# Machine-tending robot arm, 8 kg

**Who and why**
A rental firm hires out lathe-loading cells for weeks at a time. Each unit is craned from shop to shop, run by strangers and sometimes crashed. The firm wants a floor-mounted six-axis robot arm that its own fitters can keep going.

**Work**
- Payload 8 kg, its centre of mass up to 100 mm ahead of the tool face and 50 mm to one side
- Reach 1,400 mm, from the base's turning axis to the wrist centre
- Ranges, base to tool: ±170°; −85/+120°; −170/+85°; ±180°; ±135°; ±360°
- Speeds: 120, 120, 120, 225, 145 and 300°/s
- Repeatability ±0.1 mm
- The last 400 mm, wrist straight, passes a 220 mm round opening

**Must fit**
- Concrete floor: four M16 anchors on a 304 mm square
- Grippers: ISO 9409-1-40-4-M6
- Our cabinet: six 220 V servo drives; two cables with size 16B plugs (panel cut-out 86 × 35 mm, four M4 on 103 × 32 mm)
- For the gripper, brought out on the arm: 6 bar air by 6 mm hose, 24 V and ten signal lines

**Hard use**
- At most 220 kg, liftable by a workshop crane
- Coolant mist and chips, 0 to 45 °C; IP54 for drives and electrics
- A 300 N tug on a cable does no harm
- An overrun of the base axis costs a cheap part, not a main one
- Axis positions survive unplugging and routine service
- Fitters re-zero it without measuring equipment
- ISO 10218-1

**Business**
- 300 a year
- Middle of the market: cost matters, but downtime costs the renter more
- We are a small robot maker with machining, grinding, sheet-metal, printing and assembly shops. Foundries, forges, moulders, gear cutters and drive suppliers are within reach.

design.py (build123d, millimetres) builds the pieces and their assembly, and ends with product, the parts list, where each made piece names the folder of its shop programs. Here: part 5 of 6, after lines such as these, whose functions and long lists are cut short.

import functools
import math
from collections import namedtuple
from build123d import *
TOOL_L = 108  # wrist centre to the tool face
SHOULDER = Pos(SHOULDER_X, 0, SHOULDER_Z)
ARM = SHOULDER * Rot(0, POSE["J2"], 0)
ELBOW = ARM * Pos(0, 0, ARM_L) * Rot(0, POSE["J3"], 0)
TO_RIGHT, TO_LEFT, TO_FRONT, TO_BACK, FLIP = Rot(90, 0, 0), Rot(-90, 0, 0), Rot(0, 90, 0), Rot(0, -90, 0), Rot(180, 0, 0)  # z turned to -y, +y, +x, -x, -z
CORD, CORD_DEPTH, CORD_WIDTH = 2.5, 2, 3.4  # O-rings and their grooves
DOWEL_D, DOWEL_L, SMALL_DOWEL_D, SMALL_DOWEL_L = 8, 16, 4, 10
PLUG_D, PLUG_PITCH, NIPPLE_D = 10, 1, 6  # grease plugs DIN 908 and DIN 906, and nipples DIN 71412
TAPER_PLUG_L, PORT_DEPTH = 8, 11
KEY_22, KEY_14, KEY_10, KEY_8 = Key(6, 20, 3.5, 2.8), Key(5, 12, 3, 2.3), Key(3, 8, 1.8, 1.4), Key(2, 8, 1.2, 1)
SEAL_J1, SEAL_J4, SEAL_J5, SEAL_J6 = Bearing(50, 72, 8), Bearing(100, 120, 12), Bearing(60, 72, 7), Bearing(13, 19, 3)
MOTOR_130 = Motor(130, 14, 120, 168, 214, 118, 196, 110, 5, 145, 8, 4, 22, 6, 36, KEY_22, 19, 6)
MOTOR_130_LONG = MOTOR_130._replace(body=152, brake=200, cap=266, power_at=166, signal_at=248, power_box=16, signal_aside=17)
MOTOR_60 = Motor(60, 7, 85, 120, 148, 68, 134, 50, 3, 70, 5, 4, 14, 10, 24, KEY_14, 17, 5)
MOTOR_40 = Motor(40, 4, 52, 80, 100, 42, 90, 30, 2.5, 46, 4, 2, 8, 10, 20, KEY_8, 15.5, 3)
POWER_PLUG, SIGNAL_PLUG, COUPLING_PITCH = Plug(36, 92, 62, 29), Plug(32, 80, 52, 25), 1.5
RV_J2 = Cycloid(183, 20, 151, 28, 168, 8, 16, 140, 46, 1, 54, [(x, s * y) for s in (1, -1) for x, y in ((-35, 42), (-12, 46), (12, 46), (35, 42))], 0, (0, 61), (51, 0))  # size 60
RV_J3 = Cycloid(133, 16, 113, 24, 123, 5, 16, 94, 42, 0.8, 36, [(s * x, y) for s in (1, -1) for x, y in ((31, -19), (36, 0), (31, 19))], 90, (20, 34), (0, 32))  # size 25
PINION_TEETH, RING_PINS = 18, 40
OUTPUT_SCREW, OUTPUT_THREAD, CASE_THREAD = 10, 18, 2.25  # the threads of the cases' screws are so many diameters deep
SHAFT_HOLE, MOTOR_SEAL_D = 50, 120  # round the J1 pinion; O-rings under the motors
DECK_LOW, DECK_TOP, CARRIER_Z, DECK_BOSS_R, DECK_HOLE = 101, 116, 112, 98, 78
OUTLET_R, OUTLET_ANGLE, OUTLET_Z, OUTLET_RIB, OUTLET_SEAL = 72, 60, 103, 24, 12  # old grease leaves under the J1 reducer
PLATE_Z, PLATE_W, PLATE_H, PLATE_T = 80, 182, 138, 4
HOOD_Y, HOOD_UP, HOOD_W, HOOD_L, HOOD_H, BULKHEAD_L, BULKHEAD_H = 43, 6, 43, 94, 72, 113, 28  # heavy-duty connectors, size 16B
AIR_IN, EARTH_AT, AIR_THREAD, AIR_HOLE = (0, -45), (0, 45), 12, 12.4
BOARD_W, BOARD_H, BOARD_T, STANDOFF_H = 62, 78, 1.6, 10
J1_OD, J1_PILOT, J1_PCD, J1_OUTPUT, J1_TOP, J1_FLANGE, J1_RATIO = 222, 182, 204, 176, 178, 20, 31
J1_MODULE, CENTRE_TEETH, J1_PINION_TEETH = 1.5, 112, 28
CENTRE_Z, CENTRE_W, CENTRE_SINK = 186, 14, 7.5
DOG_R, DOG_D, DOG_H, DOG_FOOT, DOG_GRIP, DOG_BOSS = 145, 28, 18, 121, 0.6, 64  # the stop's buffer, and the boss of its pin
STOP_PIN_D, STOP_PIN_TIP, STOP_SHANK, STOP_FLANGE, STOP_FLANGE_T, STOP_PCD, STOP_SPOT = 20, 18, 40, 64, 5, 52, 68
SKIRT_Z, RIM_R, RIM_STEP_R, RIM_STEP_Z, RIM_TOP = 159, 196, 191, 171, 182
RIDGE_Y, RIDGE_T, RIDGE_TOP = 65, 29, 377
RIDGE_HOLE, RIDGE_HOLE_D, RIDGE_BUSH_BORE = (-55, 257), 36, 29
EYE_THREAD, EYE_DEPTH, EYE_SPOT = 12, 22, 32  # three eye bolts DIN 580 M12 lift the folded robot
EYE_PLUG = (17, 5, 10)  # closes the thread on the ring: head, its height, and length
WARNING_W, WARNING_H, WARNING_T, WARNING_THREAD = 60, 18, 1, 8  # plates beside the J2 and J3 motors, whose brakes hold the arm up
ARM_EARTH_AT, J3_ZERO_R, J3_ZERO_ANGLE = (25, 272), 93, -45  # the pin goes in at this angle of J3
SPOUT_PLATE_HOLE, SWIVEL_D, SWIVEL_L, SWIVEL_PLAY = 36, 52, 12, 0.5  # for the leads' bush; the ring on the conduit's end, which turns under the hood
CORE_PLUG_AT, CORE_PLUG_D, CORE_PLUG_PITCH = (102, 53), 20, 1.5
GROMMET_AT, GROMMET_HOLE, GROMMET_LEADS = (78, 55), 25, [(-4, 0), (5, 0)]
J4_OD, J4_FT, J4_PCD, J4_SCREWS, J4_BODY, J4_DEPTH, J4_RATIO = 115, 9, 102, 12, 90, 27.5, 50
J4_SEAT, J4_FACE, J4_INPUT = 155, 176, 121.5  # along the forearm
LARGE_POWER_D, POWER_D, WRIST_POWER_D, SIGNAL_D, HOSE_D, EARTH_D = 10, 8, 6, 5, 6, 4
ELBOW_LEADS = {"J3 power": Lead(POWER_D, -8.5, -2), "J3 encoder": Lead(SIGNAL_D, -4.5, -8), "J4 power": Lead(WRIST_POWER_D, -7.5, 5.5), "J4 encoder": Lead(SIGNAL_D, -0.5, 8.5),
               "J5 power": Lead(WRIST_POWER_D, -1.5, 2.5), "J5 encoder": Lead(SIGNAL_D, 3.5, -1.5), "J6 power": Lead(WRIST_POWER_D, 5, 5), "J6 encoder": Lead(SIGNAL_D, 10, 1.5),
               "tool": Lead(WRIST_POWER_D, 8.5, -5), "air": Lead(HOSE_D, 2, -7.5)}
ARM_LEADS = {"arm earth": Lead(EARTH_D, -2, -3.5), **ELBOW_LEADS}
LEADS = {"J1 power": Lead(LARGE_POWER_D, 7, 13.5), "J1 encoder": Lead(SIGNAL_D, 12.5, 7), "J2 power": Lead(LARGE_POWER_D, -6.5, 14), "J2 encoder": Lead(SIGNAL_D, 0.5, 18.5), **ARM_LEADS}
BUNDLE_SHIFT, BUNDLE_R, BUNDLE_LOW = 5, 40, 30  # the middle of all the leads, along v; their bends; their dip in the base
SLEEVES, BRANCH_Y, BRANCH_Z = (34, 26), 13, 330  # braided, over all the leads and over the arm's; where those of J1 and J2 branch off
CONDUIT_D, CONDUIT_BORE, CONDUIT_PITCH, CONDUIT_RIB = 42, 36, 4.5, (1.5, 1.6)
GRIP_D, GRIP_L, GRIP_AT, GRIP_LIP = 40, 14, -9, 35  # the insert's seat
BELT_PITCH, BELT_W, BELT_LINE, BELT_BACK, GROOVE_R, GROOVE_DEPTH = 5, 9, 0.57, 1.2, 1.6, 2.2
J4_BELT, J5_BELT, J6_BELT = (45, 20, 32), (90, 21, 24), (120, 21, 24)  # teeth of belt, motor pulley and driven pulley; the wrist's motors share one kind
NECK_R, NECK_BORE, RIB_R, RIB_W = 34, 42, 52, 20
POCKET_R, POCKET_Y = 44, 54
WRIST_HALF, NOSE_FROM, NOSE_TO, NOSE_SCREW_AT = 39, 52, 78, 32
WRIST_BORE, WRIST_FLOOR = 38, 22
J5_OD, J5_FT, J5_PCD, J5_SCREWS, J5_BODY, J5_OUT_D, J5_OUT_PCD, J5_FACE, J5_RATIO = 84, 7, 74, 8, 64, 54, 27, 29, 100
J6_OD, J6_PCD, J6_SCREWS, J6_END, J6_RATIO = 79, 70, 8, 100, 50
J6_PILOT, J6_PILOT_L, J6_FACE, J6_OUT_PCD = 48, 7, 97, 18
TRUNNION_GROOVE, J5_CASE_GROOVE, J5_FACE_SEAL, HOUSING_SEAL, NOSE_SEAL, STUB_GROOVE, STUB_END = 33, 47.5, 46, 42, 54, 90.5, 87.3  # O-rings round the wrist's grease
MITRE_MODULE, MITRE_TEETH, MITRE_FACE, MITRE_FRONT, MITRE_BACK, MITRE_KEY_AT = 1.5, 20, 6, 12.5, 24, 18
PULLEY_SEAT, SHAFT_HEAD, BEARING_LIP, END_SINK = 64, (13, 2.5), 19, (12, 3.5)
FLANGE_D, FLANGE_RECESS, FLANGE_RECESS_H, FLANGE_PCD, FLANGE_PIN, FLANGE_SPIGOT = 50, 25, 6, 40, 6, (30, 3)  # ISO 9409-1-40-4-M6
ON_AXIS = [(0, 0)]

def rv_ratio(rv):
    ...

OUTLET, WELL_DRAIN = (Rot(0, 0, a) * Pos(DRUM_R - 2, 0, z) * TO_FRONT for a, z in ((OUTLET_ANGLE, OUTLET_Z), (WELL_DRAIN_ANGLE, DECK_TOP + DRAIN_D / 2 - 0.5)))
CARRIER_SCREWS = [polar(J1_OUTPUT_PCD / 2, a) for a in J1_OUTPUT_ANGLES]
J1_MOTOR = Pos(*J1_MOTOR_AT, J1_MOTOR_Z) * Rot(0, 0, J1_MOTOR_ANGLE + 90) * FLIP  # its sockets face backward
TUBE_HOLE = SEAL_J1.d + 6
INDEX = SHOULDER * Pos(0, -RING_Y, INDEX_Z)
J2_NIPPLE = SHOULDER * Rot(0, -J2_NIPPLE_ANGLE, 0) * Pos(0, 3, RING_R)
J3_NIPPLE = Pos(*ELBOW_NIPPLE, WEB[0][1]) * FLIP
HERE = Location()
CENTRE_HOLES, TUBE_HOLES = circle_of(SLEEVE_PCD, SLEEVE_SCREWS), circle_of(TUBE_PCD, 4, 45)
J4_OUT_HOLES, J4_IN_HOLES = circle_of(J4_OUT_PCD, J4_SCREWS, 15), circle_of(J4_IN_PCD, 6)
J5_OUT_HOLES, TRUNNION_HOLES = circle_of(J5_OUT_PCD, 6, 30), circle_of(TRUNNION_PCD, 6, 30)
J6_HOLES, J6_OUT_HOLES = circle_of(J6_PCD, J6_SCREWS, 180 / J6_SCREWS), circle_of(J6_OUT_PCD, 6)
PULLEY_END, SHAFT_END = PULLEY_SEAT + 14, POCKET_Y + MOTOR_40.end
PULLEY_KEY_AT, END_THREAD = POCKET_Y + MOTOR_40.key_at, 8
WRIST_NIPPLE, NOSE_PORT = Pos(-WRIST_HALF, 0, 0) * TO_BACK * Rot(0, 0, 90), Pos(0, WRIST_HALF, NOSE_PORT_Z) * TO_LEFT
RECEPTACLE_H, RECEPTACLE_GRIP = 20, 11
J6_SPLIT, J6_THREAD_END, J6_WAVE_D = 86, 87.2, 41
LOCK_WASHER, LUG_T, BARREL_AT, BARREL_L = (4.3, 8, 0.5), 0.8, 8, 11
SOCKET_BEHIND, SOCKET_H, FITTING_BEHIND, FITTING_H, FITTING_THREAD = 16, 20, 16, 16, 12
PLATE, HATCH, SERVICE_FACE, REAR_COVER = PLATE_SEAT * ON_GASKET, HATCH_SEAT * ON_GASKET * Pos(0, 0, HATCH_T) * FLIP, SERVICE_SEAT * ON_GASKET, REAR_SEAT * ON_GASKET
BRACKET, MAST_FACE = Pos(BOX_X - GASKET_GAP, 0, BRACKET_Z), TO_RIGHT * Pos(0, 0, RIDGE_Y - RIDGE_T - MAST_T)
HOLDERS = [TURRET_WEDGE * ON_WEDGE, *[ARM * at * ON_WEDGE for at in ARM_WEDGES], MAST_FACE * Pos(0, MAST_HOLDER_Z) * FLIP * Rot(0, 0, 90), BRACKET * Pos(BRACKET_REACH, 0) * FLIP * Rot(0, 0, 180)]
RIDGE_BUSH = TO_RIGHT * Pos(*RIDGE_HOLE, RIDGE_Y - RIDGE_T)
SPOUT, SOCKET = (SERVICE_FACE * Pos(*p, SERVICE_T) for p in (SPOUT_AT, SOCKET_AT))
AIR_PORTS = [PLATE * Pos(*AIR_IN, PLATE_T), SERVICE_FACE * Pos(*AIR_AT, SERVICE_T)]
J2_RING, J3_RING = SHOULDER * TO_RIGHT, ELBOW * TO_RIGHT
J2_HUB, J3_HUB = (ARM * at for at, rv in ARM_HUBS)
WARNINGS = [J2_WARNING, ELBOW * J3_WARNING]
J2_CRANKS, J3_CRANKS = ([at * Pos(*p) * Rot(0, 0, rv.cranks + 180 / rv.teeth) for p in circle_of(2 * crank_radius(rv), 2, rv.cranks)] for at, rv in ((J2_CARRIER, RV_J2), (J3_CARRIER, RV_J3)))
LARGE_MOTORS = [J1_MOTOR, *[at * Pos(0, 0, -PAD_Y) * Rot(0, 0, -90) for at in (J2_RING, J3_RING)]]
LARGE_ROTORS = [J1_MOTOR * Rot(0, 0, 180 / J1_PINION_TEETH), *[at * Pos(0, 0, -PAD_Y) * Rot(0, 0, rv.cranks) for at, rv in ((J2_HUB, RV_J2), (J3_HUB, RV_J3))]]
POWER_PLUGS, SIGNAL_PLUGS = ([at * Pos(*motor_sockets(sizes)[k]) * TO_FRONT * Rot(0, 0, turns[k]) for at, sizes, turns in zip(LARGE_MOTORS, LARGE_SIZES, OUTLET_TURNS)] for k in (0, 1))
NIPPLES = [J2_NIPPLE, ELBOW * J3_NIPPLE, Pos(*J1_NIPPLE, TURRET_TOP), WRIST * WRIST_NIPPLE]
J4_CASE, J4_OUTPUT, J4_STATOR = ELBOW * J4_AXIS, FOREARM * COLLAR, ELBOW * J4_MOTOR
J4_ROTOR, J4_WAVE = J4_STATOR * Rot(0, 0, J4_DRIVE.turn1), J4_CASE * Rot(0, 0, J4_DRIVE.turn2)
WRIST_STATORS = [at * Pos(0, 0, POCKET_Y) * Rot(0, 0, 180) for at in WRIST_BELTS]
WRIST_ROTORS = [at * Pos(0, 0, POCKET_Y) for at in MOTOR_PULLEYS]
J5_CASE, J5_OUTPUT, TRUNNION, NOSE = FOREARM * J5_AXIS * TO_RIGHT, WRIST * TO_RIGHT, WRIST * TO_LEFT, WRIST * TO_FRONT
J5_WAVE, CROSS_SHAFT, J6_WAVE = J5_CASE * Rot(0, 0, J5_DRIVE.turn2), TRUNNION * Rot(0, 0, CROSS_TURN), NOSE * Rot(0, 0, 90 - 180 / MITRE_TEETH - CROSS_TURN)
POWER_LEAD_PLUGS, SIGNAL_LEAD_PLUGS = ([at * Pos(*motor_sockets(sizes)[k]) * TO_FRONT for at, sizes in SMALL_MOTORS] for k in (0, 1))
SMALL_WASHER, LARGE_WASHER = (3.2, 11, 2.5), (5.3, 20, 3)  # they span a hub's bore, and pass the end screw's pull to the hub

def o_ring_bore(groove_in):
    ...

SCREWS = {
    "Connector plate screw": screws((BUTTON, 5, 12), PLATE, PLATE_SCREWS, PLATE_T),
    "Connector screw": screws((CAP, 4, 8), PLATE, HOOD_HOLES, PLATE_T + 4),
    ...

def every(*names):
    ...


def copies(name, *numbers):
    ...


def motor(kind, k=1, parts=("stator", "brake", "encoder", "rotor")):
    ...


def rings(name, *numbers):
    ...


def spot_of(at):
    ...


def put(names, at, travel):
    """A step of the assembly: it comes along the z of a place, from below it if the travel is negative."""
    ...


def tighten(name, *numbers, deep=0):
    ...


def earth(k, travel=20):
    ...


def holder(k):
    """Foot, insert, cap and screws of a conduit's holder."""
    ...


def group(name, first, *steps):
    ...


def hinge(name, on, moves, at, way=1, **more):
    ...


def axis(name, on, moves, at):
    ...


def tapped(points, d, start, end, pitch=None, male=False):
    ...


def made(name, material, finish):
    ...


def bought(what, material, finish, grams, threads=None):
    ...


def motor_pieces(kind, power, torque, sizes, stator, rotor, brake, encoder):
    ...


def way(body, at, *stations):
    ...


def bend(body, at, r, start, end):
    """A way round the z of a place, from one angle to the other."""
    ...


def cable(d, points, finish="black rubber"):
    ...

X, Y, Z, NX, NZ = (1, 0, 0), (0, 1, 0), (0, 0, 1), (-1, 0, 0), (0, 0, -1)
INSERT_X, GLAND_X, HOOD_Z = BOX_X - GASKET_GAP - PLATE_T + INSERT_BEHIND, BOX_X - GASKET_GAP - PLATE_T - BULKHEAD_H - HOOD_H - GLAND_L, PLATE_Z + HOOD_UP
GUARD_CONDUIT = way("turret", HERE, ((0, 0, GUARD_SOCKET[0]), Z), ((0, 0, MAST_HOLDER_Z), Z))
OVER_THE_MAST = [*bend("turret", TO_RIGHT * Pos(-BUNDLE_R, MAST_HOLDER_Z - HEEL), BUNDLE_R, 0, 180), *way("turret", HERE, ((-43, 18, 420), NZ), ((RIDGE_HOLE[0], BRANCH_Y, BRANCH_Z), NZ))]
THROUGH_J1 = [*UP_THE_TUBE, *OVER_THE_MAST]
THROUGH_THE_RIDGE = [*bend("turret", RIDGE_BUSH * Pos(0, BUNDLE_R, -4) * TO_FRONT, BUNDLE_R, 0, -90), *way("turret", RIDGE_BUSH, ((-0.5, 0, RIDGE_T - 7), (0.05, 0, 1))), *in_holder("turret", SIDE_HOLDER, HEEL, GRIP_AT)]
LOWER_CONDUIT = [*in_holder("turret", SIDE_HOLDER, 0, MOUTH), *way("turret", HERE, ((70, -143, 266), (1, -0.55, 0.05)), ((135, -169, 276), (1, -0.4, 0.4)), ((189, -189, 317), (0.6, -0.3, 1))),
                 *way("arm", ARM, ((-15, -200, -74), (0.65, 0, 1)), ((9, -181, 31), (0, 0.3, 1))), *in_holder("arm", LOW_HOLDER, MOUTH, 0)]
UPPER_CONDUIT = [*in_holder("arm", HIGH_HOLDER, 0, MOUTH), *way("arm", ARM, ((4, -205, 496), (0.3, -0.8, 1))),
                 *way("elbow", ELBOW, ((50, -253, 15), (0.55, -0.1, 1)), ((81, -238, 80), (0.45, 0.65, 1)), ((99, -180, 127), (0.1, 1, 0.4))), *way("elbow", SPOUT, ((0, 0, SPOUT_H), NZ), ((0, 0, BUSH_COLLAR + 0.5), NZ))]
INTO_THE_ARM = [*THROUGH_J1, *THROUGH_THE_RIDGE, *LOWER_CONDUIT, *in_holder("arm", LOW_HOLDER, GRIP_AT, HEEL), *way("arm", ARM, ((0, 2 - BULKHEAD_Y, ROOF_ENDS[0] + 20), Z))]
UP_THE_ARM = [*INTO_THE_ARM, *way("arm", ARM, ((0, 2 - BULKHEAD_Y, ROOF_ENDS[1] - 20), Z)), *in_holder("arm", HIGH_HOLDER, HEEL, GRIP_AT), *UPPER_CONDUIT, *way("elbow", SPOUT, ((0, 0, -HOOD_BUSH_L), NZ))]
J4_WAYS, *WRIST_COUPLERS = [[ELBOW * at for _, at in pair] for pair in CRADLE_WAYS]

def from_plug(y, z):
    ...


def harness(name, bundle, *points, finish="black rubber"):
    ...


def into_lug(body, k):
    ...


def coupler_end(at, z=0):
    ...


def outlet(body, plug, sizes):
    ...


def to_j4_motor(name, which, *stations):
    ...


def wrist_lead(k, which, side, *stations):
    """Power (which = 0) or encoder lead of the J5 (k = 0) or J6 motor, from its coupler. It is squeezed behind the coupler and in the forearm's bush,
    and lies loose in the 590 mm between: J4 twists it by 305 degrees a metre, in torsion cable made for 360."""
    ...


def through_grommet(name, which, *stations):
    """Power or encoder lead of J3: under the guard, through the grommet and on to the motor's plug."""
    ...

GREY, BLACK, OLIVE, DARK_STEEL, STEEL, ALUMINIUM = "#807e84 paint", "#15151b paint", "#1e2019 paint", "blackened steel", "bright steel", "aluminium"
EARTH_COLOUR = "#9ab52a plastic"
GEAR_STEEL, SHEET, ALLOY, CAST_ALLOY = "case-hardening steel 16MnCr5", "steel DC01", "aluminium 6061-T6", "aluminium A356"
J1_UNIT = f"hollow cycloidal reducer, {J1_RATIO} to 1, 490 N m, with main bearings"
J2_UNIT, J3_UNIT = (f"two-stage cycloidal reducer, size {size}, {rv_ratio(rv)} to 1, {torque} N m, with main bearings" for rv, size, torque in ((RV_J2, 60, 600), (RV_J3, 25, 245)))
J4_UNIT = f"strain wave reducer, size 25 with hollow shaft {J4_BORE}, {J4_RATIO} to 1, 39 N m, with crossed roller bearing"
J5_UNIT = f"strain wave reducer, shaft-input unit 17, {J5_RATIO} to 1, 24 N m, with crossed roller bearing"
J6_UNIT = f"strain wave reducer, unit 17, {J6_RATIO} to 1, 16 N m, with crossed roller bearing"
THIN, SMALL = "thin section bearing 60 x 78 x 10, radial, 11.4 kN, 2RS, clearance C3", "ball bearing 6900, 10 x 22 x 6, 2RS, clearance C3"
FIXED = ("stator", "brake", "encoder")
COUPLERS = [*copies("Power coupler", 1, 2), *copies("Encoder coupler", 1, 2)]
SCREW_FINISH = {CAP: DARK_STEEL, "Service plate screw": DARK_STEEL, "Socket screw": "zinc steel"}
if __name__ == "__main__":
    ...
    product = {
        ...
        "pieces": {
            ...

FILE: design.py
            **made("Elbow housing", CAST_ALLOY, GREY),
            **made("Rear cover", CAST_ALLOY, GREY),
            **made("Forearm", CAST_ALLOY, GREY),
            **made("Side cover", CAST_ALLOY, GREY),
            **made("Connector plate", "mild steel S235", BLACK),
            **made("Battery hatch", SHEET, BLACK),
            **made("Turret cover", SHEET, GREY),
            **made("Arm cover", SHEET, GREY),
            **made("Service plate", SHEET, GREY),
            **made("J4 motor plate", "mild steel S235", "zinc steel"),
            **made("Wrist motor plate", "mild steel S235", "zinc steel"),
            **made("Conduit hood", "PA12", GREY),
            **made("Coupler holder", "PA12", "white plastic"),
            **made("Coupler cap", "PA12", "white plastic"),
            **made("Harness bracket", "mild steel S235", "zinc steel"),
            **made("Harness mast", "mild steel S235", BLACK),
            **made("Index block", "steel C45", DARK_STEEL),
            **made("Cable tube", "steel C45", STEEL),
            **made("Centre gear", GEAR_STEEL, STEEL),
            **made("J1 pinion", GEAR_STEEL, STEEL),
            **made("J2 input gear", GEAR_STEEL, STEEL),
            **made("J3 input gear", GEAR_STEEL, STEEL),
            **made("J4 motor pulley", ALLOY, ALUMINIUM),
            **made("J4 input pulley", ALLOY, ALUMINIUM),
            **made("Wrist motor pulley", ALLOY, ALUMINIUM),
            **made("Wrist pulley", ALLOY, ALUMINIUM),
            **made("J4 adapter", "steel C45", DARK_STEEL),
            **made("J4 liner", "acetal (POM)", "white plastic"),
            **made("Trunnion", "steel C45", STEEL),
            **made("Mitre shaft", "alloy steel 42CrMo4", STEEL),
            **made("Bearing spacer", "steel C45", STEEL),
            **made("Wrist housing", ALLOY, GREY),
            **made("Wrist nose", ALLOY, BLACK),
            **made("Tool flange", "steel C45", DARK_STEEL),
            **made("Battery board", "FR4", "green"),
            **made("J1 liner", "acetal (POM)", "white plastic"),
            **made("Stop pin", "steel C45", DARK_STEEL),
            **made("Connector gasket", "foam", "black rubber"),
            **made("Hatch gasket", "foam", "black rubber"),
            **made("Service gasket", "foam", "black rubber"),
            **made("Rear gasket", "foam", "black rubber"),
            **made("Side gasket", "foam", "black rubber"),
            **motor_pieces("Large", 2400, 7.7, MOTOR_130_LONG, 6400, 2900, 1400, 600),
            **motor_pieces("J3", 1200, 4, MOTOR_130, 4600, 2100, 1400, 400),
            **motor_pieces("J4", 400, 1.27, MOTOR_60, 900, 330, 380, 90),
            **motor_pieces("Wrist", 100, 0.32, MOTOR_40, 300, 90, 90, 40),
            "J1 case": bought(J1_UNIT, "steel", DARK_STEEL, 5200),
            "J1 carrier": bought(J1_UNIT, "steel", STEEL, 8300, tapped(CARRIER_SCREWS, OUTPUT_SCREW, CARRIER_Z, CARRIER_Z + OUTPUT_THREAD + 2) + tapped(TUBE_HOLES, 4, CARRIER_Z, CARRIER_Z + 8)),
            "J1 input sleeve": bought(J1_UNIT, "steel", STEEL, 1100, tapped(CENTRE_HOLES, 5, CENTRE_Z, J1_TOP + 0.5)),
            "J2 case": bought(J2_UNIT, "steel", DARK_STEEL, 2900),
            "J2 carrier": bought(J2_UNIT, "steel", STEEL, 5500, tapped(RV_J2.bolts, OUTPUT_SCREW, RV_J2.face, RV_J2.face - OUTPUT_THREAD)),
            "J2 crank gear": bought(J2_UNIT, "steel", STEEL, 250),
            "J3 case": bought(J3_UNIT, "steel", DARK_STEEL, 1250),
            "J3 carrier": bought(J3_UNIT, "steel", STEEL, 2300, tapped(RV_J3.bolts, OUTPUT_SCREW, RV_J3.face, RV_J3.face - OUTPUT_THREAD)),
            "J3 crank gear": bought(J3_UNIT, "steel", STEEL, 125),
            "J4 case": bought(J4_UNIT, "steel", STEEL, 1428),
            "J4 output": bought(J4_UNIT, "steel", STEEL, 420, tapped(J4_OUT_HOLES, 4, J4_FACE, J4_FACE - 10)),
            "J4 wave generator": bought(J4_UNIT, "steel", STEEL, 200, tapped(J4_IN_HOLES, 3, J4_INPUT, J4_INPUT + 5)),
            "J5 case": bought(J5_UNIT, "steel", STEEL, 430),
            "J5 output": bought(J5_UNIT, "steel", STEEL, 240, tapped(J5_OUT_HOLES, 4, J5_FACE, J5_FACE + 11)),
            "J5 wave generator": bought(J5_UNIT, "steel", STEEL, 110, tapped(ON_AXIS, 3, SHAFT_END, SHAFT_END - END_THREAD)),
            "J6 case": bought(J6_UNIT, "steel", DARK_STEEL, 480),
            "J6 output": bought(J6_UNIT, "steel", DARK_STEEL, 140, tapped(J6_OUT_HOLES, 3, J6_FACE - FLANGE_SPIGOT[1] - 0.3, J6_THREAD_END)),
            "J6 wave generator": bought(J6_UNIT, "steel", STEEL, 90),
            "Mitre gear": bought(f"mitre gear, module {MITRE_MODULE}, {MITRE_TEETH} teeth, hardened, bore 10 with keyway", "steel C45", DARK_STEEL, 28),
            **{f"J{k} belt": bought(f"timing belt round-tooth 5 mm, {BELT_W} wide, endless, {belt[0] * BELT_PITCH} long, {belt[0]} teeth", "rubber", "black rubber", round(0.18 * belt[0])) for k, belt in enumerate((J4_BELT, J5_BELT, J6_BELT), 4)},
            "Thin bearing outer ring": bought(THIN, "bearing steel", "ground steel", 60),
            "Thin bearing inner ring": bought(THIN, "bearing steel", "ground steel", 43),
            "Wrist bearing outer ring": bought(SMALL, "bearing steel", "ground steel", 6),
            "Wrist bearing inner ring": bought(SMALL, "bearing steel", "ground steel", 3),
            **{name: bought(f"rotary shaft seal {seal.d} x {seal.od} x {seal.w}, type {kind}, nbr", "rubber", "black rubber", grams)
               for name, seal, kind, grams in (("J1 seal", SEAL_J1, "AS", 37), ("J4 seal", SEAL_J4, "A", 85), ("J5 seal", SEAL_J5, "AS", 20), ("Cross shaft seal", SEAL_J6, "A", 1))},
            **{f"{name} O-ring": {"bought": f"ORING {bore}x{CORD}"} for name, bore in (("Motor", MOTOR_SEAL_D), ("Outlet", OUTLET_SEAL), ("J5 output", J5_FACE_SEAL), ("Nose", HOUSING_SEAL), ("J6 case", NOSE_SEAL))},
            **{f"{name} O-ring": {"bought": f"ORING {o_ring_bore(d)}x{CORD}"} for name, d in (("J1 case", J1_PILOT), ("Tube", SEAL_J1.d), ("J2 case", RV_J2.pilot), ("J2 hub", RV_J2.output), ("J3 case", RV_J3.pilot), ("J3 hub", RV_J3.output),
                                                                                             ("J5 case", J5_BODY), ("Trunnion", WRIST_BORE), ("Flange", END_SINK[0]))},
            **{name: bought(f"feather key {key.w}x{key.w}x{key.length}, round ends, DIN 6885", "steel C45", STEEL, grams) for name, key, grams in (("Large key", KEY_22, 5.3), ("J4 key", KEY_14, 2.1), ("Mitre key", KEY_10, 0.5), ("Small key", KEY_8, 0.2))},
            **{name: {"bought": f"{standard} {'' if standard == 'TAPPING' else 'M'}{d}x{length}", "finish": SCREW_FINISH.get(name) or SCREW_FINISH.get(standard, "zinc steel")} for name, ((standard, d, length), _) in SCREWS.items()},
            "Floor anchor": bought("socket-head floor anchor M16, drawn as far as the floor", "steel", DARK_STEEL, 75),  # it reaches 125 into the concrete
            "Earth lock washer": bought("toothed lock washer M4, 8 x 0.5", "spring steel", "zinc steel", 0.2),
            "Earth lug": bought("crimp ring terminal M4 for 4 mm2, angled", "copper", "tin", 1.5),
            **{name: bought(f"diamond dowel pin {d} x {length}, hardened and ground, shank p6, head f7", "steel", "ground steel", grams) for name, d, length, grams in (("Dowel", DOWEL_D, DOWEL_L, 5.1), ("J4 dowel", SMALL_DOWEL_D, SMALL_DOWEL_L, 0.8), ("Clocking pin", SMALL_DOWEL_D, SMALL_DOWEL_L, 0.8))},
            "Small dowel": {"bought": f"ISO2338 {SMALL_DOWEL_D}x{SMALL_DOWEL_L}"},
            "Mitre shim": bought("shim ring 10 x 16 x 0.5, steel, DIN 988", "steel", STEEL, 0.5),
            "Standoff": {"bought": f"STANDOFF M3x{STANDOFF_H}"},
            **{name: bought(f"thick washer {bore} x {od} x {thick}, hardened steel, 40 HRC", "steel C45", DARK_STEEL, grams) for name, (bore, od, thick), grams in (("Shaft end washer", SMALL_WASHER, 1.7), ("J4 washer", LARGE_WASHER, 6.9))},
            "J1 buffer": bought(f"polyurethane buffer sleeve {STOP_PIN_TIP} x {DOG_D} x {DOG_H}, 90 Shore A", "TPU", "#c9a23a plastic", 8),
            "Grease plug": bought("screw plug DIN908 M10x1, steel, hexagon socket 5", "mild steel S235", DARK_STEEL, 7.3, tapped(ON_AXIS, PLUG_D, -1.5, -8, PLUG_PITCH, True)),
            "Taper plug": bought("taper screw plug DIN906 M10x1, steel, hexagon socket 5", "mild steel S235", DARK_STEEL, 3.9, tapped(ON_AXIS, PLUG_D, 0, -TAPER_PLUG_L, PLUG_PITCH, True)),
            "Plug seal": bought("flat sealing ring DIN 7603 10 x 14 x 1, copper, for M10", "copper", "copper", 0.6),
            "Core plug": bought("screw plug DIN908 M20x1.5, steel, hexagon socket 10", "mild steel S235", GREY, 42, tapped(ON_AXIS, CORE_PLUG_D, -1.5, -14, CORE_PLUG_PITCH, True)),
            "Grease nipple": bought("cone-head grease nipple, short M6 thread", "steel", "zinc steel", 3.1, tapped(ON_AXIS, NIPPLE_D, 0, -5, male=True)),
            "Power plug": bought("right-angle motor plug, shell 20, 4 poles 500 V 40 A and 2 brake poles, keyed", "aluminium", OLIVE, 130, tapped(ON_AXIS, POWER_PLUG.thread, RECEPTACLE_H - RECEPTACLE_GRIP, RECEPTACLE_H, COUPLING_PITCH)),
            "Encoder plug": bought("right-angle encoder plug, shell 18, 10 poles, screened, keyed", "aluminium", OLIVE, 95, tapped(ON_AXIS, SIGNAL_PLUG.thread, RECEPTACLE_H - RECEPTACLE_GRIP, RECEPTACLE_H, COUPLING_PITCH)),
            "Small power plug": bought("latched motor plug with side outlet, 6 poles, 250 V 10 A, keyed", "PA6", "black plastic", 6),
            "Small encoder plug": bought("latched encoder plug with side outlet, 7 poles, screened, keyed", "PA6", "black plastic", 6),
            "Power coupler": bought("in-line circular plug and socket M12, 6 poles, 250 V 4 A, coded", "PA6", "black plastic", 15),
            "Encoder coupler": bought("in-line circular plug and socket M12, 8 poles, screened, coded", "PA6", "black plastic", 15),
            "Connector housing": bought("heavy-duty connector size 16B: bulkhead housing, coded, with 34 crimp pins for 500 V in four modules: 2 of 3 x 40 A + 4 x 10 A, 8 x 16 A, 12 x 10 A, and earth terminals on the frame", "aluminium", "#b9bbbd paint", 240),
            "Connector hood": bought("heavy-duty connector size 16B: hood with two locking levers, coding pin, four modules with 34 sockets for 40, 16 and 10 A, and M25 cable gland", "aluminium", "#b9bbbd paint", 350),
            "Signal housing": bought("heavy-duty connector size 16B: bulkhead housing, coded, with four signal modules of 17 pins", "aluminium", "#b9bbbd paint", 220),
            "Signal hood": bought("heavy-duty connector size 16B: hood with two locking levers, coding pin, four signal modules of 17 sockets and M25 cable gland", "aluminium", "#b9bbbd paint", 330),
            "Tool socket": bought("flanged circular socket, 12 poles, 24 V 3 A, with cap", "zinc", BLACK, 45),
            "Socket cap": bought("flanged circular socket, 12 poles, 24 V 3 A, with cap", "PP", "#3f9a48 plastic", 3),
            "Air fitting": bought("bulkhead push-in fitting M12x1 for 6 mm hose", "brass", "nickel", 18, tapped(ON_AXIS, AIR_THREAD, 0, -FITTING_THREAD, 1, True)),
            "Air nut": {"bought": f"ISO4035 M{AIR_THREAD}x1", "finish": "zinc steel"},
            "Air collar": bought("bulkhead push-in fitting M12x1 for 6 mm hose", "acetal (POM)", "#2f6fd0 plastic", 0.5),
            "Conduit holder": bought(f"foot of a two-part screwed holder for corrugated conduit {CONDUIT_D} mm, with a seat for a cable insert", "PA6-GF30", "black plastic", 26),
            "Holder cap": bought(f"cap of a two-part screwed holder for corrugated conduit {CONDUIT_D} mm, with a seat for a cable insert", "PA6-GF30", "black plastic", 18),
            "Swivel ring": bought(f"split swivel ring for corrugated conduit {CONDUIT_D} mm, {SWIVEL_D} x {SWIVEL_L}", "acetal (POM)", "black plastic", 12),
            **{name: bought(f"slit strain relief insert for a {GRIP_D} mm seat, {len(leads)} holes", "rubber", "black rubber", grams) for name, leads, grams in (("J1 insert", LEADS, 17), ("Arm insert", ARM_LEADS, 19))},
            "Eye plug": bought(f"screw plug M{EYE_THREAD} for an unused thread, hexagon socket 6", "PA6", "black plastic", 2, tapped(ON_AXIS, EYE_THREAD, -1.5, -EYE_PLUG[2], male=True)),
            "Warning plate": bought(f"warning plate {WARNING_W} x {WARNING_H} x {WARNING_T}, two holes, printed: sling the arm from a crane before unbolting this motor", "aluminium", "#d9b21c paint", 2.9),
            "Cable bush": bought(f"slit cable sealing insert for a {NECK_BORE} mm bore, four holes", "rubber", "black rubber", 28),
            "Tube bush": bought(f"rubber conduit grommet for a {TUBE_HOLE} mm bore and conduit {CONDUIT_D} mm", "rubber", "black rubber", 28),
            "Ridge bush": bought(f"rubber sleeve grommet for a {RIDGE_HOLE_D} mm hole, {RIDGE_T + 1} mm wall, bore {RIDGE_BUSH_BORE}", "rubber", "black rubber", 18),
            "Hood bush": bought(f"slit cable sealing insert with two collars for a {SPOUT_PLATE_HOLE} mm bore, {len(ELBOW_LEADS)} holes", "rubber", "black rubber", 20),
            "Grommet": bought(f"slit rubber grommet for a {GROMMET_HOLE} mm hole, 10 mm wall, two holes", "rubber", "black rubber", 8),
        },
        "bodies": {
            "base": ["Base-1"],
            "turret": ["Turret-1", "J1 case-1", "J1 case O-ring-1", "Thin bearing outer ring-1", "J1 seal-1", "Stop pin-1", "J1 buffer-1", "Turret cover-1", "Index block-1", *holder(1), *holder(4),
                       "Harness mast-1", "Tube bush-1", "Ridge bush-1", "Eye plug-1", "Warning plate-1", *copies("Warning plate screw", 1, 2), "Small dowel-1", "Clocking pin-1", *copies("Taper plug", 5, 6, 7, 8),
                       "J2 case-1", "J2 case O-ring-1", "Grease plug-1", "Plug seal-1", *copies("Grease nipple", 1, 3), *motor("Large", 1, FIXED), *motor("Large", 2, FIXED), *copies("Motor O-ring", 1, 2), *copies("Power plug", 1, 2), *copies("Encoder plug", 1, 2),
                       *every("J1 case screw", "J1 motor screw", "J2 motor screw", "Turret cover screw", "Index block screw", "J2 case screw", "Stop screw", "Mast screw")],
            "J1 input": ["J1 input sleeve-1", "Centre gear-1", "Thin bearing inner ring-1", *every("Centre gear screw")],
            "J1 rotor": ["Large motor rotor-1", "Large key-1", "J1 pinion-1", "J1 pinion screw-1"],
            "arm": ["Lower arm-1", "Arm cover-1", "J2 carrier-1", "J3 carrier-1", "J2 hub O-ring-1", "J3 hub O-ring-1", *copies("Dowel", 2, 3), *copies("Grease plug", 2, 3), *copies("Plug seal", 2, 3), *holder(2), *holder(3),
                    "Earth lock washer-3", "Earth lug-3", "Earth screw-3", *every("J2 hub screw", "J3 hub screw", "Arm cover screw")],
            "J2 rotor": ["Large motor rotor-2", "Large key-2", "J2 input gear-1", "J2 gear screw-1"],
            "J3 rotor": ["J3 motor rotor-1", "Large key-3", "J3 input gear-1", "J3 gear screw-1"],
            **{f"J{j} crank {k}": [f"J{j} crank gear-{k}"] for j in (2, 3) for k in (1, 2)},
            "elbow": ["Elbow housing-1", "J3 case-1", "J3 case O-ring-1", *motor("J3", 1, FIXED), "Motor O-ring-3", "Power plug-3", "Encoder plug-3", "Grease nipple-2", "Core plug-1", "Grommet-1", "Rear cover-1",
                      "Service plate-1", "Conduit hood-1", "Tool socket-1", "Socket cap-1", "Air fitting-2", "Air collar-2", "Air nut-2", "J4 case-1", "J4 seal-1", *motor("J4", 1, FIXED), "J4 motor plate-1", "J4 belt-1",
                      "Rear gasket-1", "Service gasket-1", "Hood bush-1", "Small power plug-1", "Small encoder plug-1", *COUPLERS, "Coupler holder-1", "Coupler cap-1", "Swivel ring-1", "Warning plate-2", *copies("Warning plate screw", 3, 4),
                      *every("J3 case screw", "J3 motor screw", "Rear cover screw", "Service plate screw", "Socket screw", "Hood screw", "J4 case screw", "J4 motor screw", "J4 plate screw",
                             "Coupler holder screw", "Coupler cap screw")],
            "J4 input": ["J4 wave generator-1", "J4 input pulley-1", *every("J4 pulley screw")],
            "J4 rotor": ["J4 motor rotor-1", "J4 key-1", "J4 motor pulley-1", "J4 washer-1", "J4 shaft screw-1"],
            "forearm": ["Forearm-1", "J4 output-1", "J4 adapter-1", "J4 liner-1", "Cable bush-1", *copies("Side cover", 1, 2), *motor("Wrist", 1, FIXED), *motor("Wrist", 2, FIXED), *copies("Wrist motor plate", 1, 2), "J5 belt-1", "J6 belt-1",
                        "J5 case-1", "J5 case O-ring-1", "J5 seal-1", "Thin bearing outer ring-2", *copies("Side gasket", 1, 2), "J4 dowel-1", "Clocking pin-2", *copies("Small power plug", 2, 3), *copies("Small encoder plug", 2, 3),
                        *every("Adapter screw", "Collar screw", "Right cover screw", "Left cover screw", "J5 motor screw", "J6 motor screw", "J5 plate screw", "J6 plate screw", "J5 case screw")],
            **{f"J{k + 4} rotor": [f"{name}-{k}" for name in ("Wrist motor rotor", "Wrist motor pulley", "Small key", "Shaft end washer", "Shaft end screw")] for k in (1, 2)},
            "J5 input": ["J5 wave generator-1", "Wrist pulley-1", "Small key-3", "Shaft end washer-3", "Shaft end screw-3"],
            "wrist": ["Wrist housing-1", "J5 output-1", "Trunnion-1", "Thin bearing inner ring-2", "Wrist nose-1", "J6 case-1", *copies("Wrist bearing outer ring", 1, 2, 3, 4),
                      *[f"{name} O-ring-1" for name in ("J5 output", "Trunnion", "Nose", "J6 case")], "Cross shaft seal-1", *copies("Clocking pin", 3, 4), "Grease nipple-4", "Taper plug-10",
                      *every("J5 output screw", "Trunnion screw", "Nose screw", "J6 case screw")],
            "cross shaft": ["Mitre shaft-1", "Mitre gear-1", "Mitre shim-1", "Mitre key-1", "Bearing spacer-1", *copies("Wrist bearing inner ring", 1, 2), "Wrist pulley-2", "Small key-4", "Shaft end washer-4", "Shaft end screw-4"],
            "J6 input": ["Mitre shaft-2", "Mitre gear-2", "Mitre shim-2", "Mitre key-2", "Bearing spacer-2", *copies("Wrist bearing inner ring", 3, 4), "J6 wave generator-1", "Small key-5", "Shaft end washer-5", "Shaft end screw-5"],
            "flange": ["Tool flange-1", "J6 output-1", "Flange O-ring-1", "Clocking pin-5", *every("Flange screw")],
        },
        "joins": [
            ["Dowel-1", "Base-1", "press"], ["Dowel-2", "Lower arm-1", "press"], ["Dowel-3", "Lower arm-1", "press"], ["J4 dowel-1", "J4 adapter-1", "press"],
            ["Small dowel-1", "Turret-1", "press"], *[[f"Clocking pin-{k}", f"{piece}-1", "press"] for k, piece in enumerate(("Turret", "J4 adapter", "Wrist housing", "Wrist housing", "Tool flange"), 1)],
            ["Ridge bush-1", "Turret-1", "press"], ["J1 buffer-1", "Stop pin-1", "press"], ["J1 liner-1", "Cable tube-1", "press"], ["J1 liner-1", "Cable tube-1", "snap"], ["Tube bush-1", "Turret-1", "press"], ["Hood bush-1", "Service plate-1", "press"], ["Grommet-1", "Elbow housing-1", "press"],
            *[[standoff, "Battery hatch-1", "press"] for standoff in copies("Standoff", 1, 2, 3, 4)],  # self-clinching: the sheet flows into their heads
            *[[*holder(k)[:2], "clamp"] for k in range(1, len(HOLDERS) + 1)],
            *[[f"{name} hood-1", f"{name} housing-1", "snap"] for name in ("Connector", "Signal")],  # two levers latch each hood
            *[[f"Small {kind} plug-{k}", on, "snap"] for kind, part in (("power", "stator"), ("encoder", "encoder")) for k, on in enumerate((f"J4 motor {part}-1", *copies(f"Wrist motor {part}", 1, 2)), 1)],
            ["J1 seal-1", "Turret-1", "press"], ["J4 seal-1", "Elbow housing-1", "press"], ["J4 liner-1", "J4 adapter-1", "press"], ["Cable bush-1", "Forearm-1", "press"],
            ["J5 seal-1", "Forearm-1", "press"], ["Cross shaft seal-1", "Trunnion-1", "press"],
            ["Thin bearing inner ring-1", "J1 input sleeve-1", "press"], ["Thin bearing inner ring-2", "Trunnion-1", "press"],
            *[[f"Wrist bearing inner ring-{k}", f"Mitre shaft-{(k + 1) // 2}", "press"] for k in (1, 2, 3, 4)],
        ],

        "joints": [
            axis("J1", "base", "turret", Pos(0, 0, SKIRT_Z)),
            axis("J2", "turret", "arm", SHOULDER * TO_LEFT),
            axis("J3", "arm", "elbow", ELBOW * TO_LEFT),
            axis("J4", "elbow", "forearm", J4_CASE * Pos(0, 0, J4_FACE)),
            axis("J5", "forearm", "wrist", TRUNNION),
            axis("J6", "wrist", "flange", NOSE * Pos(0, 0, J6_FACE)),
            hinge("J1 input", "turret", "J1 input", Pos(0, 0, CENTRE_Z)),
            hinge("J1 rotor", "turret", "J1 rotor", J1_MOTOR, -1),
            hinge("J2 rotor", "turret", "J2 rotor", LARGE_MOTORS[1], -1),
            hinge("J3 rotor", "elbow", "J3 rotor", LARGE_MOTORS[2], -1),
            *[hinge(f"J{j} crank {k}", "arm", f"J{j} crank {k}", at, -1) for j, cranks in ((2, J2_CRANKS), (3, J3_CRANKS)) for k, at in enumerate(cranks, 1)],
            hinge("J4 input", "elbow", "J4 input", J4_CASE * Pos(0, 0, J4_SEAT)),
            hinge("J4 rotor", "elbow", "J4 rotor", J4_STATOR),
            hinge("J5 input", "forearm", "J5 input", J5_CASE * Pos(0, 0, POCKET_Y), -1),
            hinge("J5 rotor", "forearm", "J5 rotor", WRIST_STATORS[0], -1),
            hinge("J6 input", "wrist", "J6 input", NOSE * Pos(0, 0, NOSE_FROM)),
            hinge("cross shaft", "wrist", "cross shaft", TRUNNION * Pos(0, 0, WRIST_HALF)),
            hinge("J6 rotor", "forearm", "J6 rotor", WRIST_STATORS[1]),
        ],
        "couples": [
            {"follows": "J1 input", "drive": "J1", "ratio": -J1_RATIO, "between": ["J1 input sleeve-1", "J1 carrier-1"], "unit": True},
            {"follows": "J1 rotor", "drive": "J1 input", "ratio": -CENTRE_TEETH / J1_PINION_TEETH, "between": ["J1 pinion-1", "Centre gear-1"]},
            *[{"follows": f"J{j} crank {k}", "drive": f"J{j}", "ratio": -sense * RING_PINS, "between": [f"J{j} crank gear-{k}", f"J{j} {output}-1"], "unit": True} for j, sense, output in ((2, 1, "carrier"), (3, -1, "case")) for k in (1, 2)],
            # The teeth give 3 to 1 at J2 and 2 to 1 at J3; the cranks go round with the carrier, which adds one turn of the motor to each of the joint
            *[{"follows": f"J{j} rotor", "drive": f"J{j} crank 1", "ratio": -rv_ratio(rv) / RING_PINS, "between": [f"J{j} input gear-1", f"J{j} crank gear-1"]} for j, rv in ((2, RV_J2), (3, RV_J3))],
            {"follows": "J4 input", "drive": "J4", "ratio": -J4_RATIO, "between": ["J4 wave generator-1", "J4 output-1"], "unit": True},
            {"follows": "J4 rotor", "drive": "J4 input", "between": ["J4 motor pulley-1", "J4 input pulley-1"], "belt": "J4 belt-1"},
            {"follows": "J5 input", "drive": "J5", "ratio": -J5_RATIO, "between": ["J5 wave generator-1", "J5 output-1"], "unit": True},
            {"follows": "J5 rotor", "drive": "J5 input", "between": ["Wrist motor pulley-1", "Wrist pulley-1"], "belt": "J5 belt-1"},
            {"follows": "J6 input", "drive": "J6", "ratio": -J6_RATIO, "between": ["J6 wave generator-1", "J6 output-1"], "unit": True},
            {"follows": "cross shaft", "drive": "J6 input", "ratio": -1, "between": ["Mitre gear-1", "Mitre gear-2"]},
            # The cross shaft also turns with J5, which the controller takes off at the J6 motor
            {"follows": "J6 rotor", "drive": "cross shaft", "between": ["Wrist motor pulley-2", "Wrist pulley-2"], "belt": "J6 belt-1"},
        ],
        "drives": [
            {"joint": "J1", "by": ["Large motor stator-1", "Large motor rotor-1"], "rated": 490, "peak": 1225, "speed": 120, "brake": True},
            {"joint": "J2", "by": ["Large motor stator-2", "Large motor rotor-2"], "rated": 600, "peak": 1500, "speed": 120, "brake": True},
            {"joint": "J3", "by": ["J3 motor stator-1", "J3 motor rotor-1"], "rated": 245, "peak": 612, "speed": 120, "brake": True},
            {"joint": "J4", "by": ["J4 motor stator-1", "J4 motor rotor-1"], "rated": 39, "peak": 98, "speed": 225, "brake": True},
            {"joint": "J5", "by": ["Wrist motor stator-1", "Wrist motor rotor-1"], "rated": 24, "peak": 54, "speed": 145, "brake": True},
            {"joint": "J6", "by": ["Wrist motor stator-2", "Wrist motor rotor-2"], "rated": 11, "peak": 32, "speed": 300, "brake": True, "with": "J5"},
        ],
        "tools": [{"on": "Tool flange-1", "at": spot_of(NOSE * Pos(0, 0, TOOL_L)), "payload_kg": 8}],
        # The cabinet (left out) holds a 20 A breaker, six servo drivers on 220 V three-phase, 4 kVA, a fused 24 V 8 A supply, the brake
        # relays, and the two-channel stop circuit, whose contactors cut the drivers and drop the brakes.
        # - power plug, on the -y side: U, V, W and the 24 V brake pair of each motor, which take 30 of its 34 pins
        #   J1, J2: drivers 10 A, 30 A peak; brakes 0.9 A; cables 4 x 2.5 + 2 x 0.5 mm2; a module each: phases on its three 40 A pins, brake on two of its four 10 A pins
        #   J3: driver 5.5 A, 16 A peak; brake 0.9 A; cable 4 x 1.5 + 2 x 0.5 mm2; five of the eight 16 A pins
        #   J4: driver 2.8 A, 8.4 A peak, on the other three 16 A pins; brake 0.3 A, on two of the twelve 10 A pins; cable 4 x 0.5 + 2 x 0.3 mm2
        #   J5, J6: drivers 1 A, 3 A peak; brakes 0.25 A; cables as for J4; the other ten 10 A pins
        #   the frame's earth terminals take the six motors' earth cores, which earth turret, elbow and forearm, and 4 mm2 wires to the lugs of connector plate, base and lower arm
        # - signal plug, on the +y side: each encoder's 5 V 0.2 A and RS-485 pair from its driver, and its 3.6 V from the battery board,
        #   in a screened cable of three pairs; the encoder also reports its motor's thermal protector; the tool socket's 24 V 2 A and
        #   ten lines from the I/O board; the battery board's lead has a loop, so that the hatch comes off with the cells connected
        # - air, 6 bar, from the fitting of the base to the fitting of the elbow
        # The harness is made and tested on the bench, with bare crimp contacts at the base's end and at the J3 motor's; they pass every bush, and are
        # latched into their modules and plugs afterwards. The wrist's couplers pass the J4 liner, and the inserts are slit.
        # The conduits are of highly flexible polyurethane: they bend to R 100 or more in the middle of the ranges, to R 85 at the ends of J2 and to R 60
        # at those of J3, which is 7.5 diameters of their thickest lead. Their corrugations are not drawn
        "cables": [
            cable(16, way("base", HERE, ((GLAND_X, -HOOD_Y, HOOD_Z), NX), ((-492, -54, 48), (-0.8, -0.2, -1)), ((-545, -100, 8), (-0.6, -1, 0)))),
            cable(12, way("base", HERE, ((GLAND_X, HOOD_Y, HOOD_Z), NX), ((-474, -18, 52), (-0.1, -1, -0.6)), ((-468, -100, 12), (0.2, -1, -0.3)), ((-460, -155, 6), (0.1, -1, 0)))),
            cable(CONDUIT_D, LOWER_CONDUIT, "black plastic"),
            cable(CONDUIT_D, UPPER_CONDUIT, "black plastic"),
            cable(CONDUIT_D, GUARD_CONDUIT, "black plastic"),
            cable(SLEEVES[0], OVER_THE_MAST, "black plastic"),
            cable(SLEEVES[1], [*way("turret", HERE, ((RIDGE_HOLE[0], BRANCH_Y - BUNDLE_SHIFT, BRANCH_Z), NZ)), *THROUGH_THE_RIDGE[:-1]], "black plastic"),
            cable(EARTH_D, [*way("base", HERE, ((INSERT_X, -HOOD_Y, PLATE_Z + EARTH_AT[1]), X), ((INSERT_X + 19, -(HOOD_Y + BARREL_AT) / 2, PLATE_Z + EARTH_AT[1]), Y)), *into_lug("base", 0)], EARTH_COLOUR),
            cable(EARTH_D, [*from_plug(-HOOD_Y, 118), *way("base", HERE, ((-190, -52, 88), (1, -0.1, -0.1)), ((-50, -68, 72), (1, 0, -0.15)), ((4, -58, 64), (1, 0.2, 0))), *into_lug("base", 1)], EARTH_COLOUR),
            harness("arm earth", INTO_THE_ARM, *way("arm", ARM, ((ARM_EARTH_AT[0], -134, ARM_EARTH_AT[1] - 30), Z)), *into_lug("arm", 2), finish=EARTH_COLOUR),
            cable(4, [*way("base", HERE, ((INSERT_X, HOOD_Y, PLATE_Z + 44), X), ((-232, 4, 130), (0.2, -1, 0)), ((-226, -30, 130), (0.1, -1, 0)), ((-208, -46, 130), X), ((-190, -28, 130), Y), ((-196, 10, 122), (-0.6, 1, -0.2)),
                           ((-226, 40, 115), (-0.8, 1, 0))),
                      *way("base", HATCH, ((0, -30, STANDOFF_H + BOARD_T + 8), NZ))]),
            harness("J1 power", THROUGH_J1, *way("turret", HERE, ((-85, 38, 276), (-0.9, 0.5, -1)), ((-162, 67, 244), (-1, 0.6, 0)), ((-195, 110, 274), (0.1, 0.8, 1))), *outlet("turret", POWER_PLUGS[0], POWER_PLUG)),
            harness("J1 encoder", THROUGH_J1, *way("turret", HERE, ((-120, 36, 270), (-1, 0.3, -0.5)), ((-215, 43, 238), (-1, 0, -0.2)), ((-265, 76, 247), (0, 1, 0.4)), ((-208, 137, 319), (0.7, 0.5, 1)), ((-140, 183, 419), (0.3, -0.1, 1))),
                    *outlet("turret", SIGNAL_PLUGS[0], SIGNAL_PLUG)),
            harness("J2 power", THROUGH_J1, *way("turret", HERE, ((-35, 26, 298), (1, 0.2, -1)), ((0, 30, 284), X)), *bend("turret", Pos(38, 70, 282), BUNDLE_R, -90, 0), *bend("turret", Pos(108, 152, 282), 34, 180, 120),
                    *outlet("turret", POWER_PLUGS[1], POWER_PLUG)),
            harness("J2 encoder", THROUGH_J1, *way("turret", HERE, ((0, 32, 268), X), ((50, 30, 268), X), ((87, 62, 266), (0.4, 1, -0.1)), ((109, 189, 246), (0.4, 1, -0.1)), ((170, 260, 256), (0.8, 1, 0.5)),
                                                   ((167, 302, 281), (-1, 1, 0.5)), ((96, 283, 301), (0.1, -1, 0.9))), *outlet("turret", SIGNAL_PLUGS[1], SIGNAL_PLUG)),
            through_grommet("J3 power", 0, ((92, 115, -30), (0.2, 0.5, -1)), ((102, 138, -118), NZ)),
            through_grommet("J3 encoder", 1, ((74, 160, -10), (0.2, 0.8, -1)), ((99, 170, -113), NZ), ((90, 195, -155), (-0.6, 1, 0))),
            to_j4_motor("J4 power", 0, ((-36, -5, 117), (-0.2, 1, -0.4)), ((-15, 26, 105), (1, 0.3, -0.1)), ((19, 16, 117), (0.7, -0.8, 1))),
            to_j4_motor("J4 encoder", 1, ((-37, -11, 118), (-0.4, 1, 0.4))),
            *[harness(f"J{k + 5} {kind}", UP_THE_ARM, *coupler_end(WRIST_COUPLERS[k][which])) for k in (0, 1) for which, kind in enumerate(("power", "encoder"))],
            wrist_lead(0, 0, 1, ((372, -12, -32), (1, 0, -0.3)), ((413, -12, -37), (1, 0, 0.1))),
            wrist_lead(0, 1, -1, ((372, 34, 30), (1, 0.2, 0.3)), ((419, 36, 32), (1, 0, -0.2))),
            wrist_lead(1, 0, -1, ((312, 4, -8), (1, 0, -0.8)), ((324, 5, -22), (0.8, 0.1, -1)), ((343, 8, -31), (1, 0.15, 0)), ((358, 11, -24), (1, 0.2, 1))),
            wrist_lead(1, 1, 1, ((348, -29, 31), (1, -0.5, -0.3))),
            harness("tool", UP_THE_ARM, *way("elbow", ELBOW, ((95, -64, 160), (-0.4, 0.7, 1)), ((84, -64, 185), (-0.5, -0.7, 1))), *way("elbow", SOCKET, ((0, 0, -SOCKET_BEHIND), Z))),
            harness("air", UP_THE_ARM, *way("elbow", ELBOW, ((104, -55, 154), (0.5, 0.7, 1)), ((115, -57, 182), (0.4, -0.9, 1))), *way("elbow", AIR_PORTS[1], ((0, 0, -FITTING_BEHIND), Z)), finish="#2f6fd0 plastic"),
        ],
        "order": [
            {"put": ["Base-1"]},
            put("Dowel-1", HERE, 60), put("Outlet O-ring-1", HERE, 60), put(copies("Taper plug", 1, 2, 3, 4), HERE, 60), put("Taper plug-9", OUTLET, 15),
            # J1: the reducer goes into the turret, and the turret onto the base, which stands on trestles until it is anchored
            # the reducer is ordered with its input sleeve loose: the sleeve takes its gear and bearing on the press's anvil, and then slides in
            group("J1 input", "J1 input sleeve-1", put("Centre gear-1", HERE, 40), tighten("Centre gear screw"), put(rings("Thin bearing", 1), HERE, 20)),
            group("J1 reducer", ["J1 case-1", "J1 carrier-1"], put("J1 case O-ring-1", HERE, 60), put("@J1 input", HERE, 60)),
            group("cable tube", "Cable tube-1", put("Tube O-ring-1", HERE, 130), put("J1 liner-1", HERE, -130)),
            group("turret", "Turret-1", put("J1 seal-1", HERE, -80), put("@J1 reducer", HERE, -70), tighten("J1 case screw"), put("@cable tube", HERE, -140), tighten("Tube screw"), put(copies("Taper plug", 5, 6, 7, 8), HERE, 15)),
            put("@turret", HERE, 80), tighten("J1 carrier screw"), *earth(2), put(copies("Floor anchor", 1, 2, 3, 4), HERE, 40),
            put("Plug seal-1", HERE, 20), put("Grease plug-1", HERE, 20), put("Grease nipple-3", HERE, 15), put("Tube bush-1", HERE, 20), put("Ridge bush-1", RIDGE_BUSH, -40), put("Harness mast-1", MAST_FACE, -20), tighten("Mast screw"),
            group("stop", "Stop pin-1", put("J1 buffer-1", HERE, -25)), put("@stop", HERE, 120), tighten("Stop screw"),
            *[group(f"J{k} motor", parts, put(f"Large key-{k}", LARGE_ROTORS[k - 1] * TO_FRONT, 10), put(f"J{k} {gear}-1", LARGE_ROTORS[k - 1], 40), tighten(f"J{k} {gear.split()[-1]} screw"))
              for k, parts, gear in ((1, motor("Large", 1), "pinion"), (2, motor("Large", 2), "input gear"), (3, motor("J3"), "input gear"))],
            put("Motor O-ring-1", HERE, 20), put("@J1 motor", HERE, 60), tighten("J1 motor screw"),
            # J2 and the lower arm
            *[group(f"J{j} reducer", [f"J{j} case-1", f"J{j} carrier-1", *copies(f"J{j} crank gear", 1, 2)], put(f"J{j} case O-ring-1", at, -30), put(f"J{j} hub O-ring-1", at, 20)) for j, at in ((2, J2_RING), (3, J3_RING))],
            put("@J2 reducer", J2_RING, 70), tighten("J2 case screw"), put("Grease nipple-1", J2_NIPPLE, 15), put(["Small dowel-1", "Clocking pin-1"], INDEX, 15), put("Index block-1", INDEX, 20), tighten("Index block screw"),
            put("Eye plug-1", HERE, 20),
            group("lower arm", "Lower arm-1", put(copies("Dowel", 2, 3), J2_HUB, -30), *earth(3, 80)),
            put("@lower arm", J2_HUB, 40), tighten("J2 hub screw"),
            put("Motor O-ring-2", J2_RING, -20), put("@J2 motor", J2_RING, -110), tighten("J2 motor screw"),
            put("Warning plate-1", WARNINGS[0], 20), tighten("Warning plate screw", 1, 2),
            # the elbow, with J3 and J4; the endless belts are slipped over their pulleys with the motor slid in, and "wound" says so
            group("J4 reducer", ["J4 case-1", "J4 output-1", "J4 wave generator-1"], put("J4 input pulley-1", J4_CASE, -20), tighten("J4 pulley screw")),
            group("J4 motor", motor("J4"), put("J4 motor plate-1", J4_STATOR, 30), tighten("J4 motor screw", deep=MOTOR_60.cap), put("J4 key-1", J4_ROTOR * TO_FRONT, 10), put("J4 motor pulley-1", J4_ROTOR, 20), put("J4 washer-1", J4_ROTOR, 10), tighten("J4 shaft screw")),
            group("J4 adapter", "J4 adapter-1", put("J4 liner-1", J4_OUTPUT, 120), put("J4 dowel-1", J4_OUTPUT, -15), put("Clocking pin-2", J4_OUTPUT, 15)),
            group("elbow", "Elbow housing-1", put("Core plug-1", J3_RING, 20), put("Grease nipple-2", ELBOW * J3_NIPPLE, 15), put("Grommet-1", ELBOW, -20), put("@J3 reducer", J3_RING, 60), tighten("J3 case screw"),
                  put("@J4 reducer", J4_CASE, 100), tighten("J4 case screw"), put("J4 seal-1", J4_CASE, 20), put("@J4 adapter", J4_CASE, 110), tighten("Adapter screw"),
                  put("@J4 motor", J4_CASE, -100), {"put": ["J4 belt-1"], "in_place": "wound"}, tighten("J4 plate screw")),
            put("@elbow", J3_RING, -40), tighten("J3 hub screw"), put(copies("Plug seal", 2, 3), J2_HUB, 20), put(copies("Grease plug", 2, 3), J2_HUB, 20),
            put("Motor O-ring-3", J3_RING, -20), put("@J3 motor", J3_RING, -110), tighten("J3 motor screw"),
            put("Warning plate-2", WARNINGS[1], 20), tighten("Warning plate screw", 3, 4),
            # the forearm and the wrist
            *[group(f"mitre {k}", f"Mitre shaft-{k}", put(f"Mitre key-{k}", at * TO_FRONT, 10), put(f"Mitre gear-{k}", at, 70), put(f"Mitre shim-{k}", at, 60), put(rings("Wrist bearing", 2 * k - 1), at, 60), put(f"Bearing spacer-{k}", at, 60))
              for k, at in enumerate((CROSS_SHAFT, J6_WAVE), 1)],
            group("trunnion", "Trunnion-1", put(rings("Thin bearing", 2), TRUNNION, -40), put("Trunnion O-ring-1", TRUNNION, -15), put("Cross shaft seal-1", TRUNNION, 15), put("@mitre 1", TRUNNION, -60), put(rings("Wrist bearing", 2), TRUNNION, 25),
                  put("Small key-4", CROSS_SHAFT * TO_FRONT, 10)),
            group("nose", "Wrist nose-1", put("@mitre 2", NOSE, -60), put(rings("Wrist bearing", 4), NOSE, 30), put("Small key-5", J6_WAVE * TO_FRONT, 4), put("Taper plug-10", NOSE * NOSE_PORT, 15)),
            *[group(f"J{k + 4} motor", motor("Wrist", k), put(f"Wrist motor plate-{k}", at, 30), tighten(f"J{k + 4} motor screw", deep=MOTOR_40.cap), put(f"Small key-{k}", at * TO_FRONT, 10), put(f"Wrist motor pulley-{k}", at, 20),
                    put(f"Shaft end washer-{k}", at, 10), tighten("Shaft end screw", k), put([f"Small power plug-{k + 1}", f"Small encoder plug-{k + 1}"], POWER_LEAD_PLUGS[k], 15)) for k, at in enumerate(WRIST_ROTORS, 1)],
            group("wrist housing", "Wrist housing-1", put(copies("Clocking pin", 3, 4), J5_OUTPUT, 20), put("J5 output O-ring-1", J5_OUTPUT, 20), put("Grease nipple-4", NIPPLES[3], 15)),
            group("J5 reducer", ["J5 case-1", "J5 output-1", "J5 wave generator-1"], put("J5 case O-ring-1", J5_CASE, -25), put("Small key-3", J5_WAVE * TO_FRONT, 10)),
            group("tool flange", "Tool flange-1", put(["Clocking pin-5", "Flange O-ring-1"], NOSE, -15)),
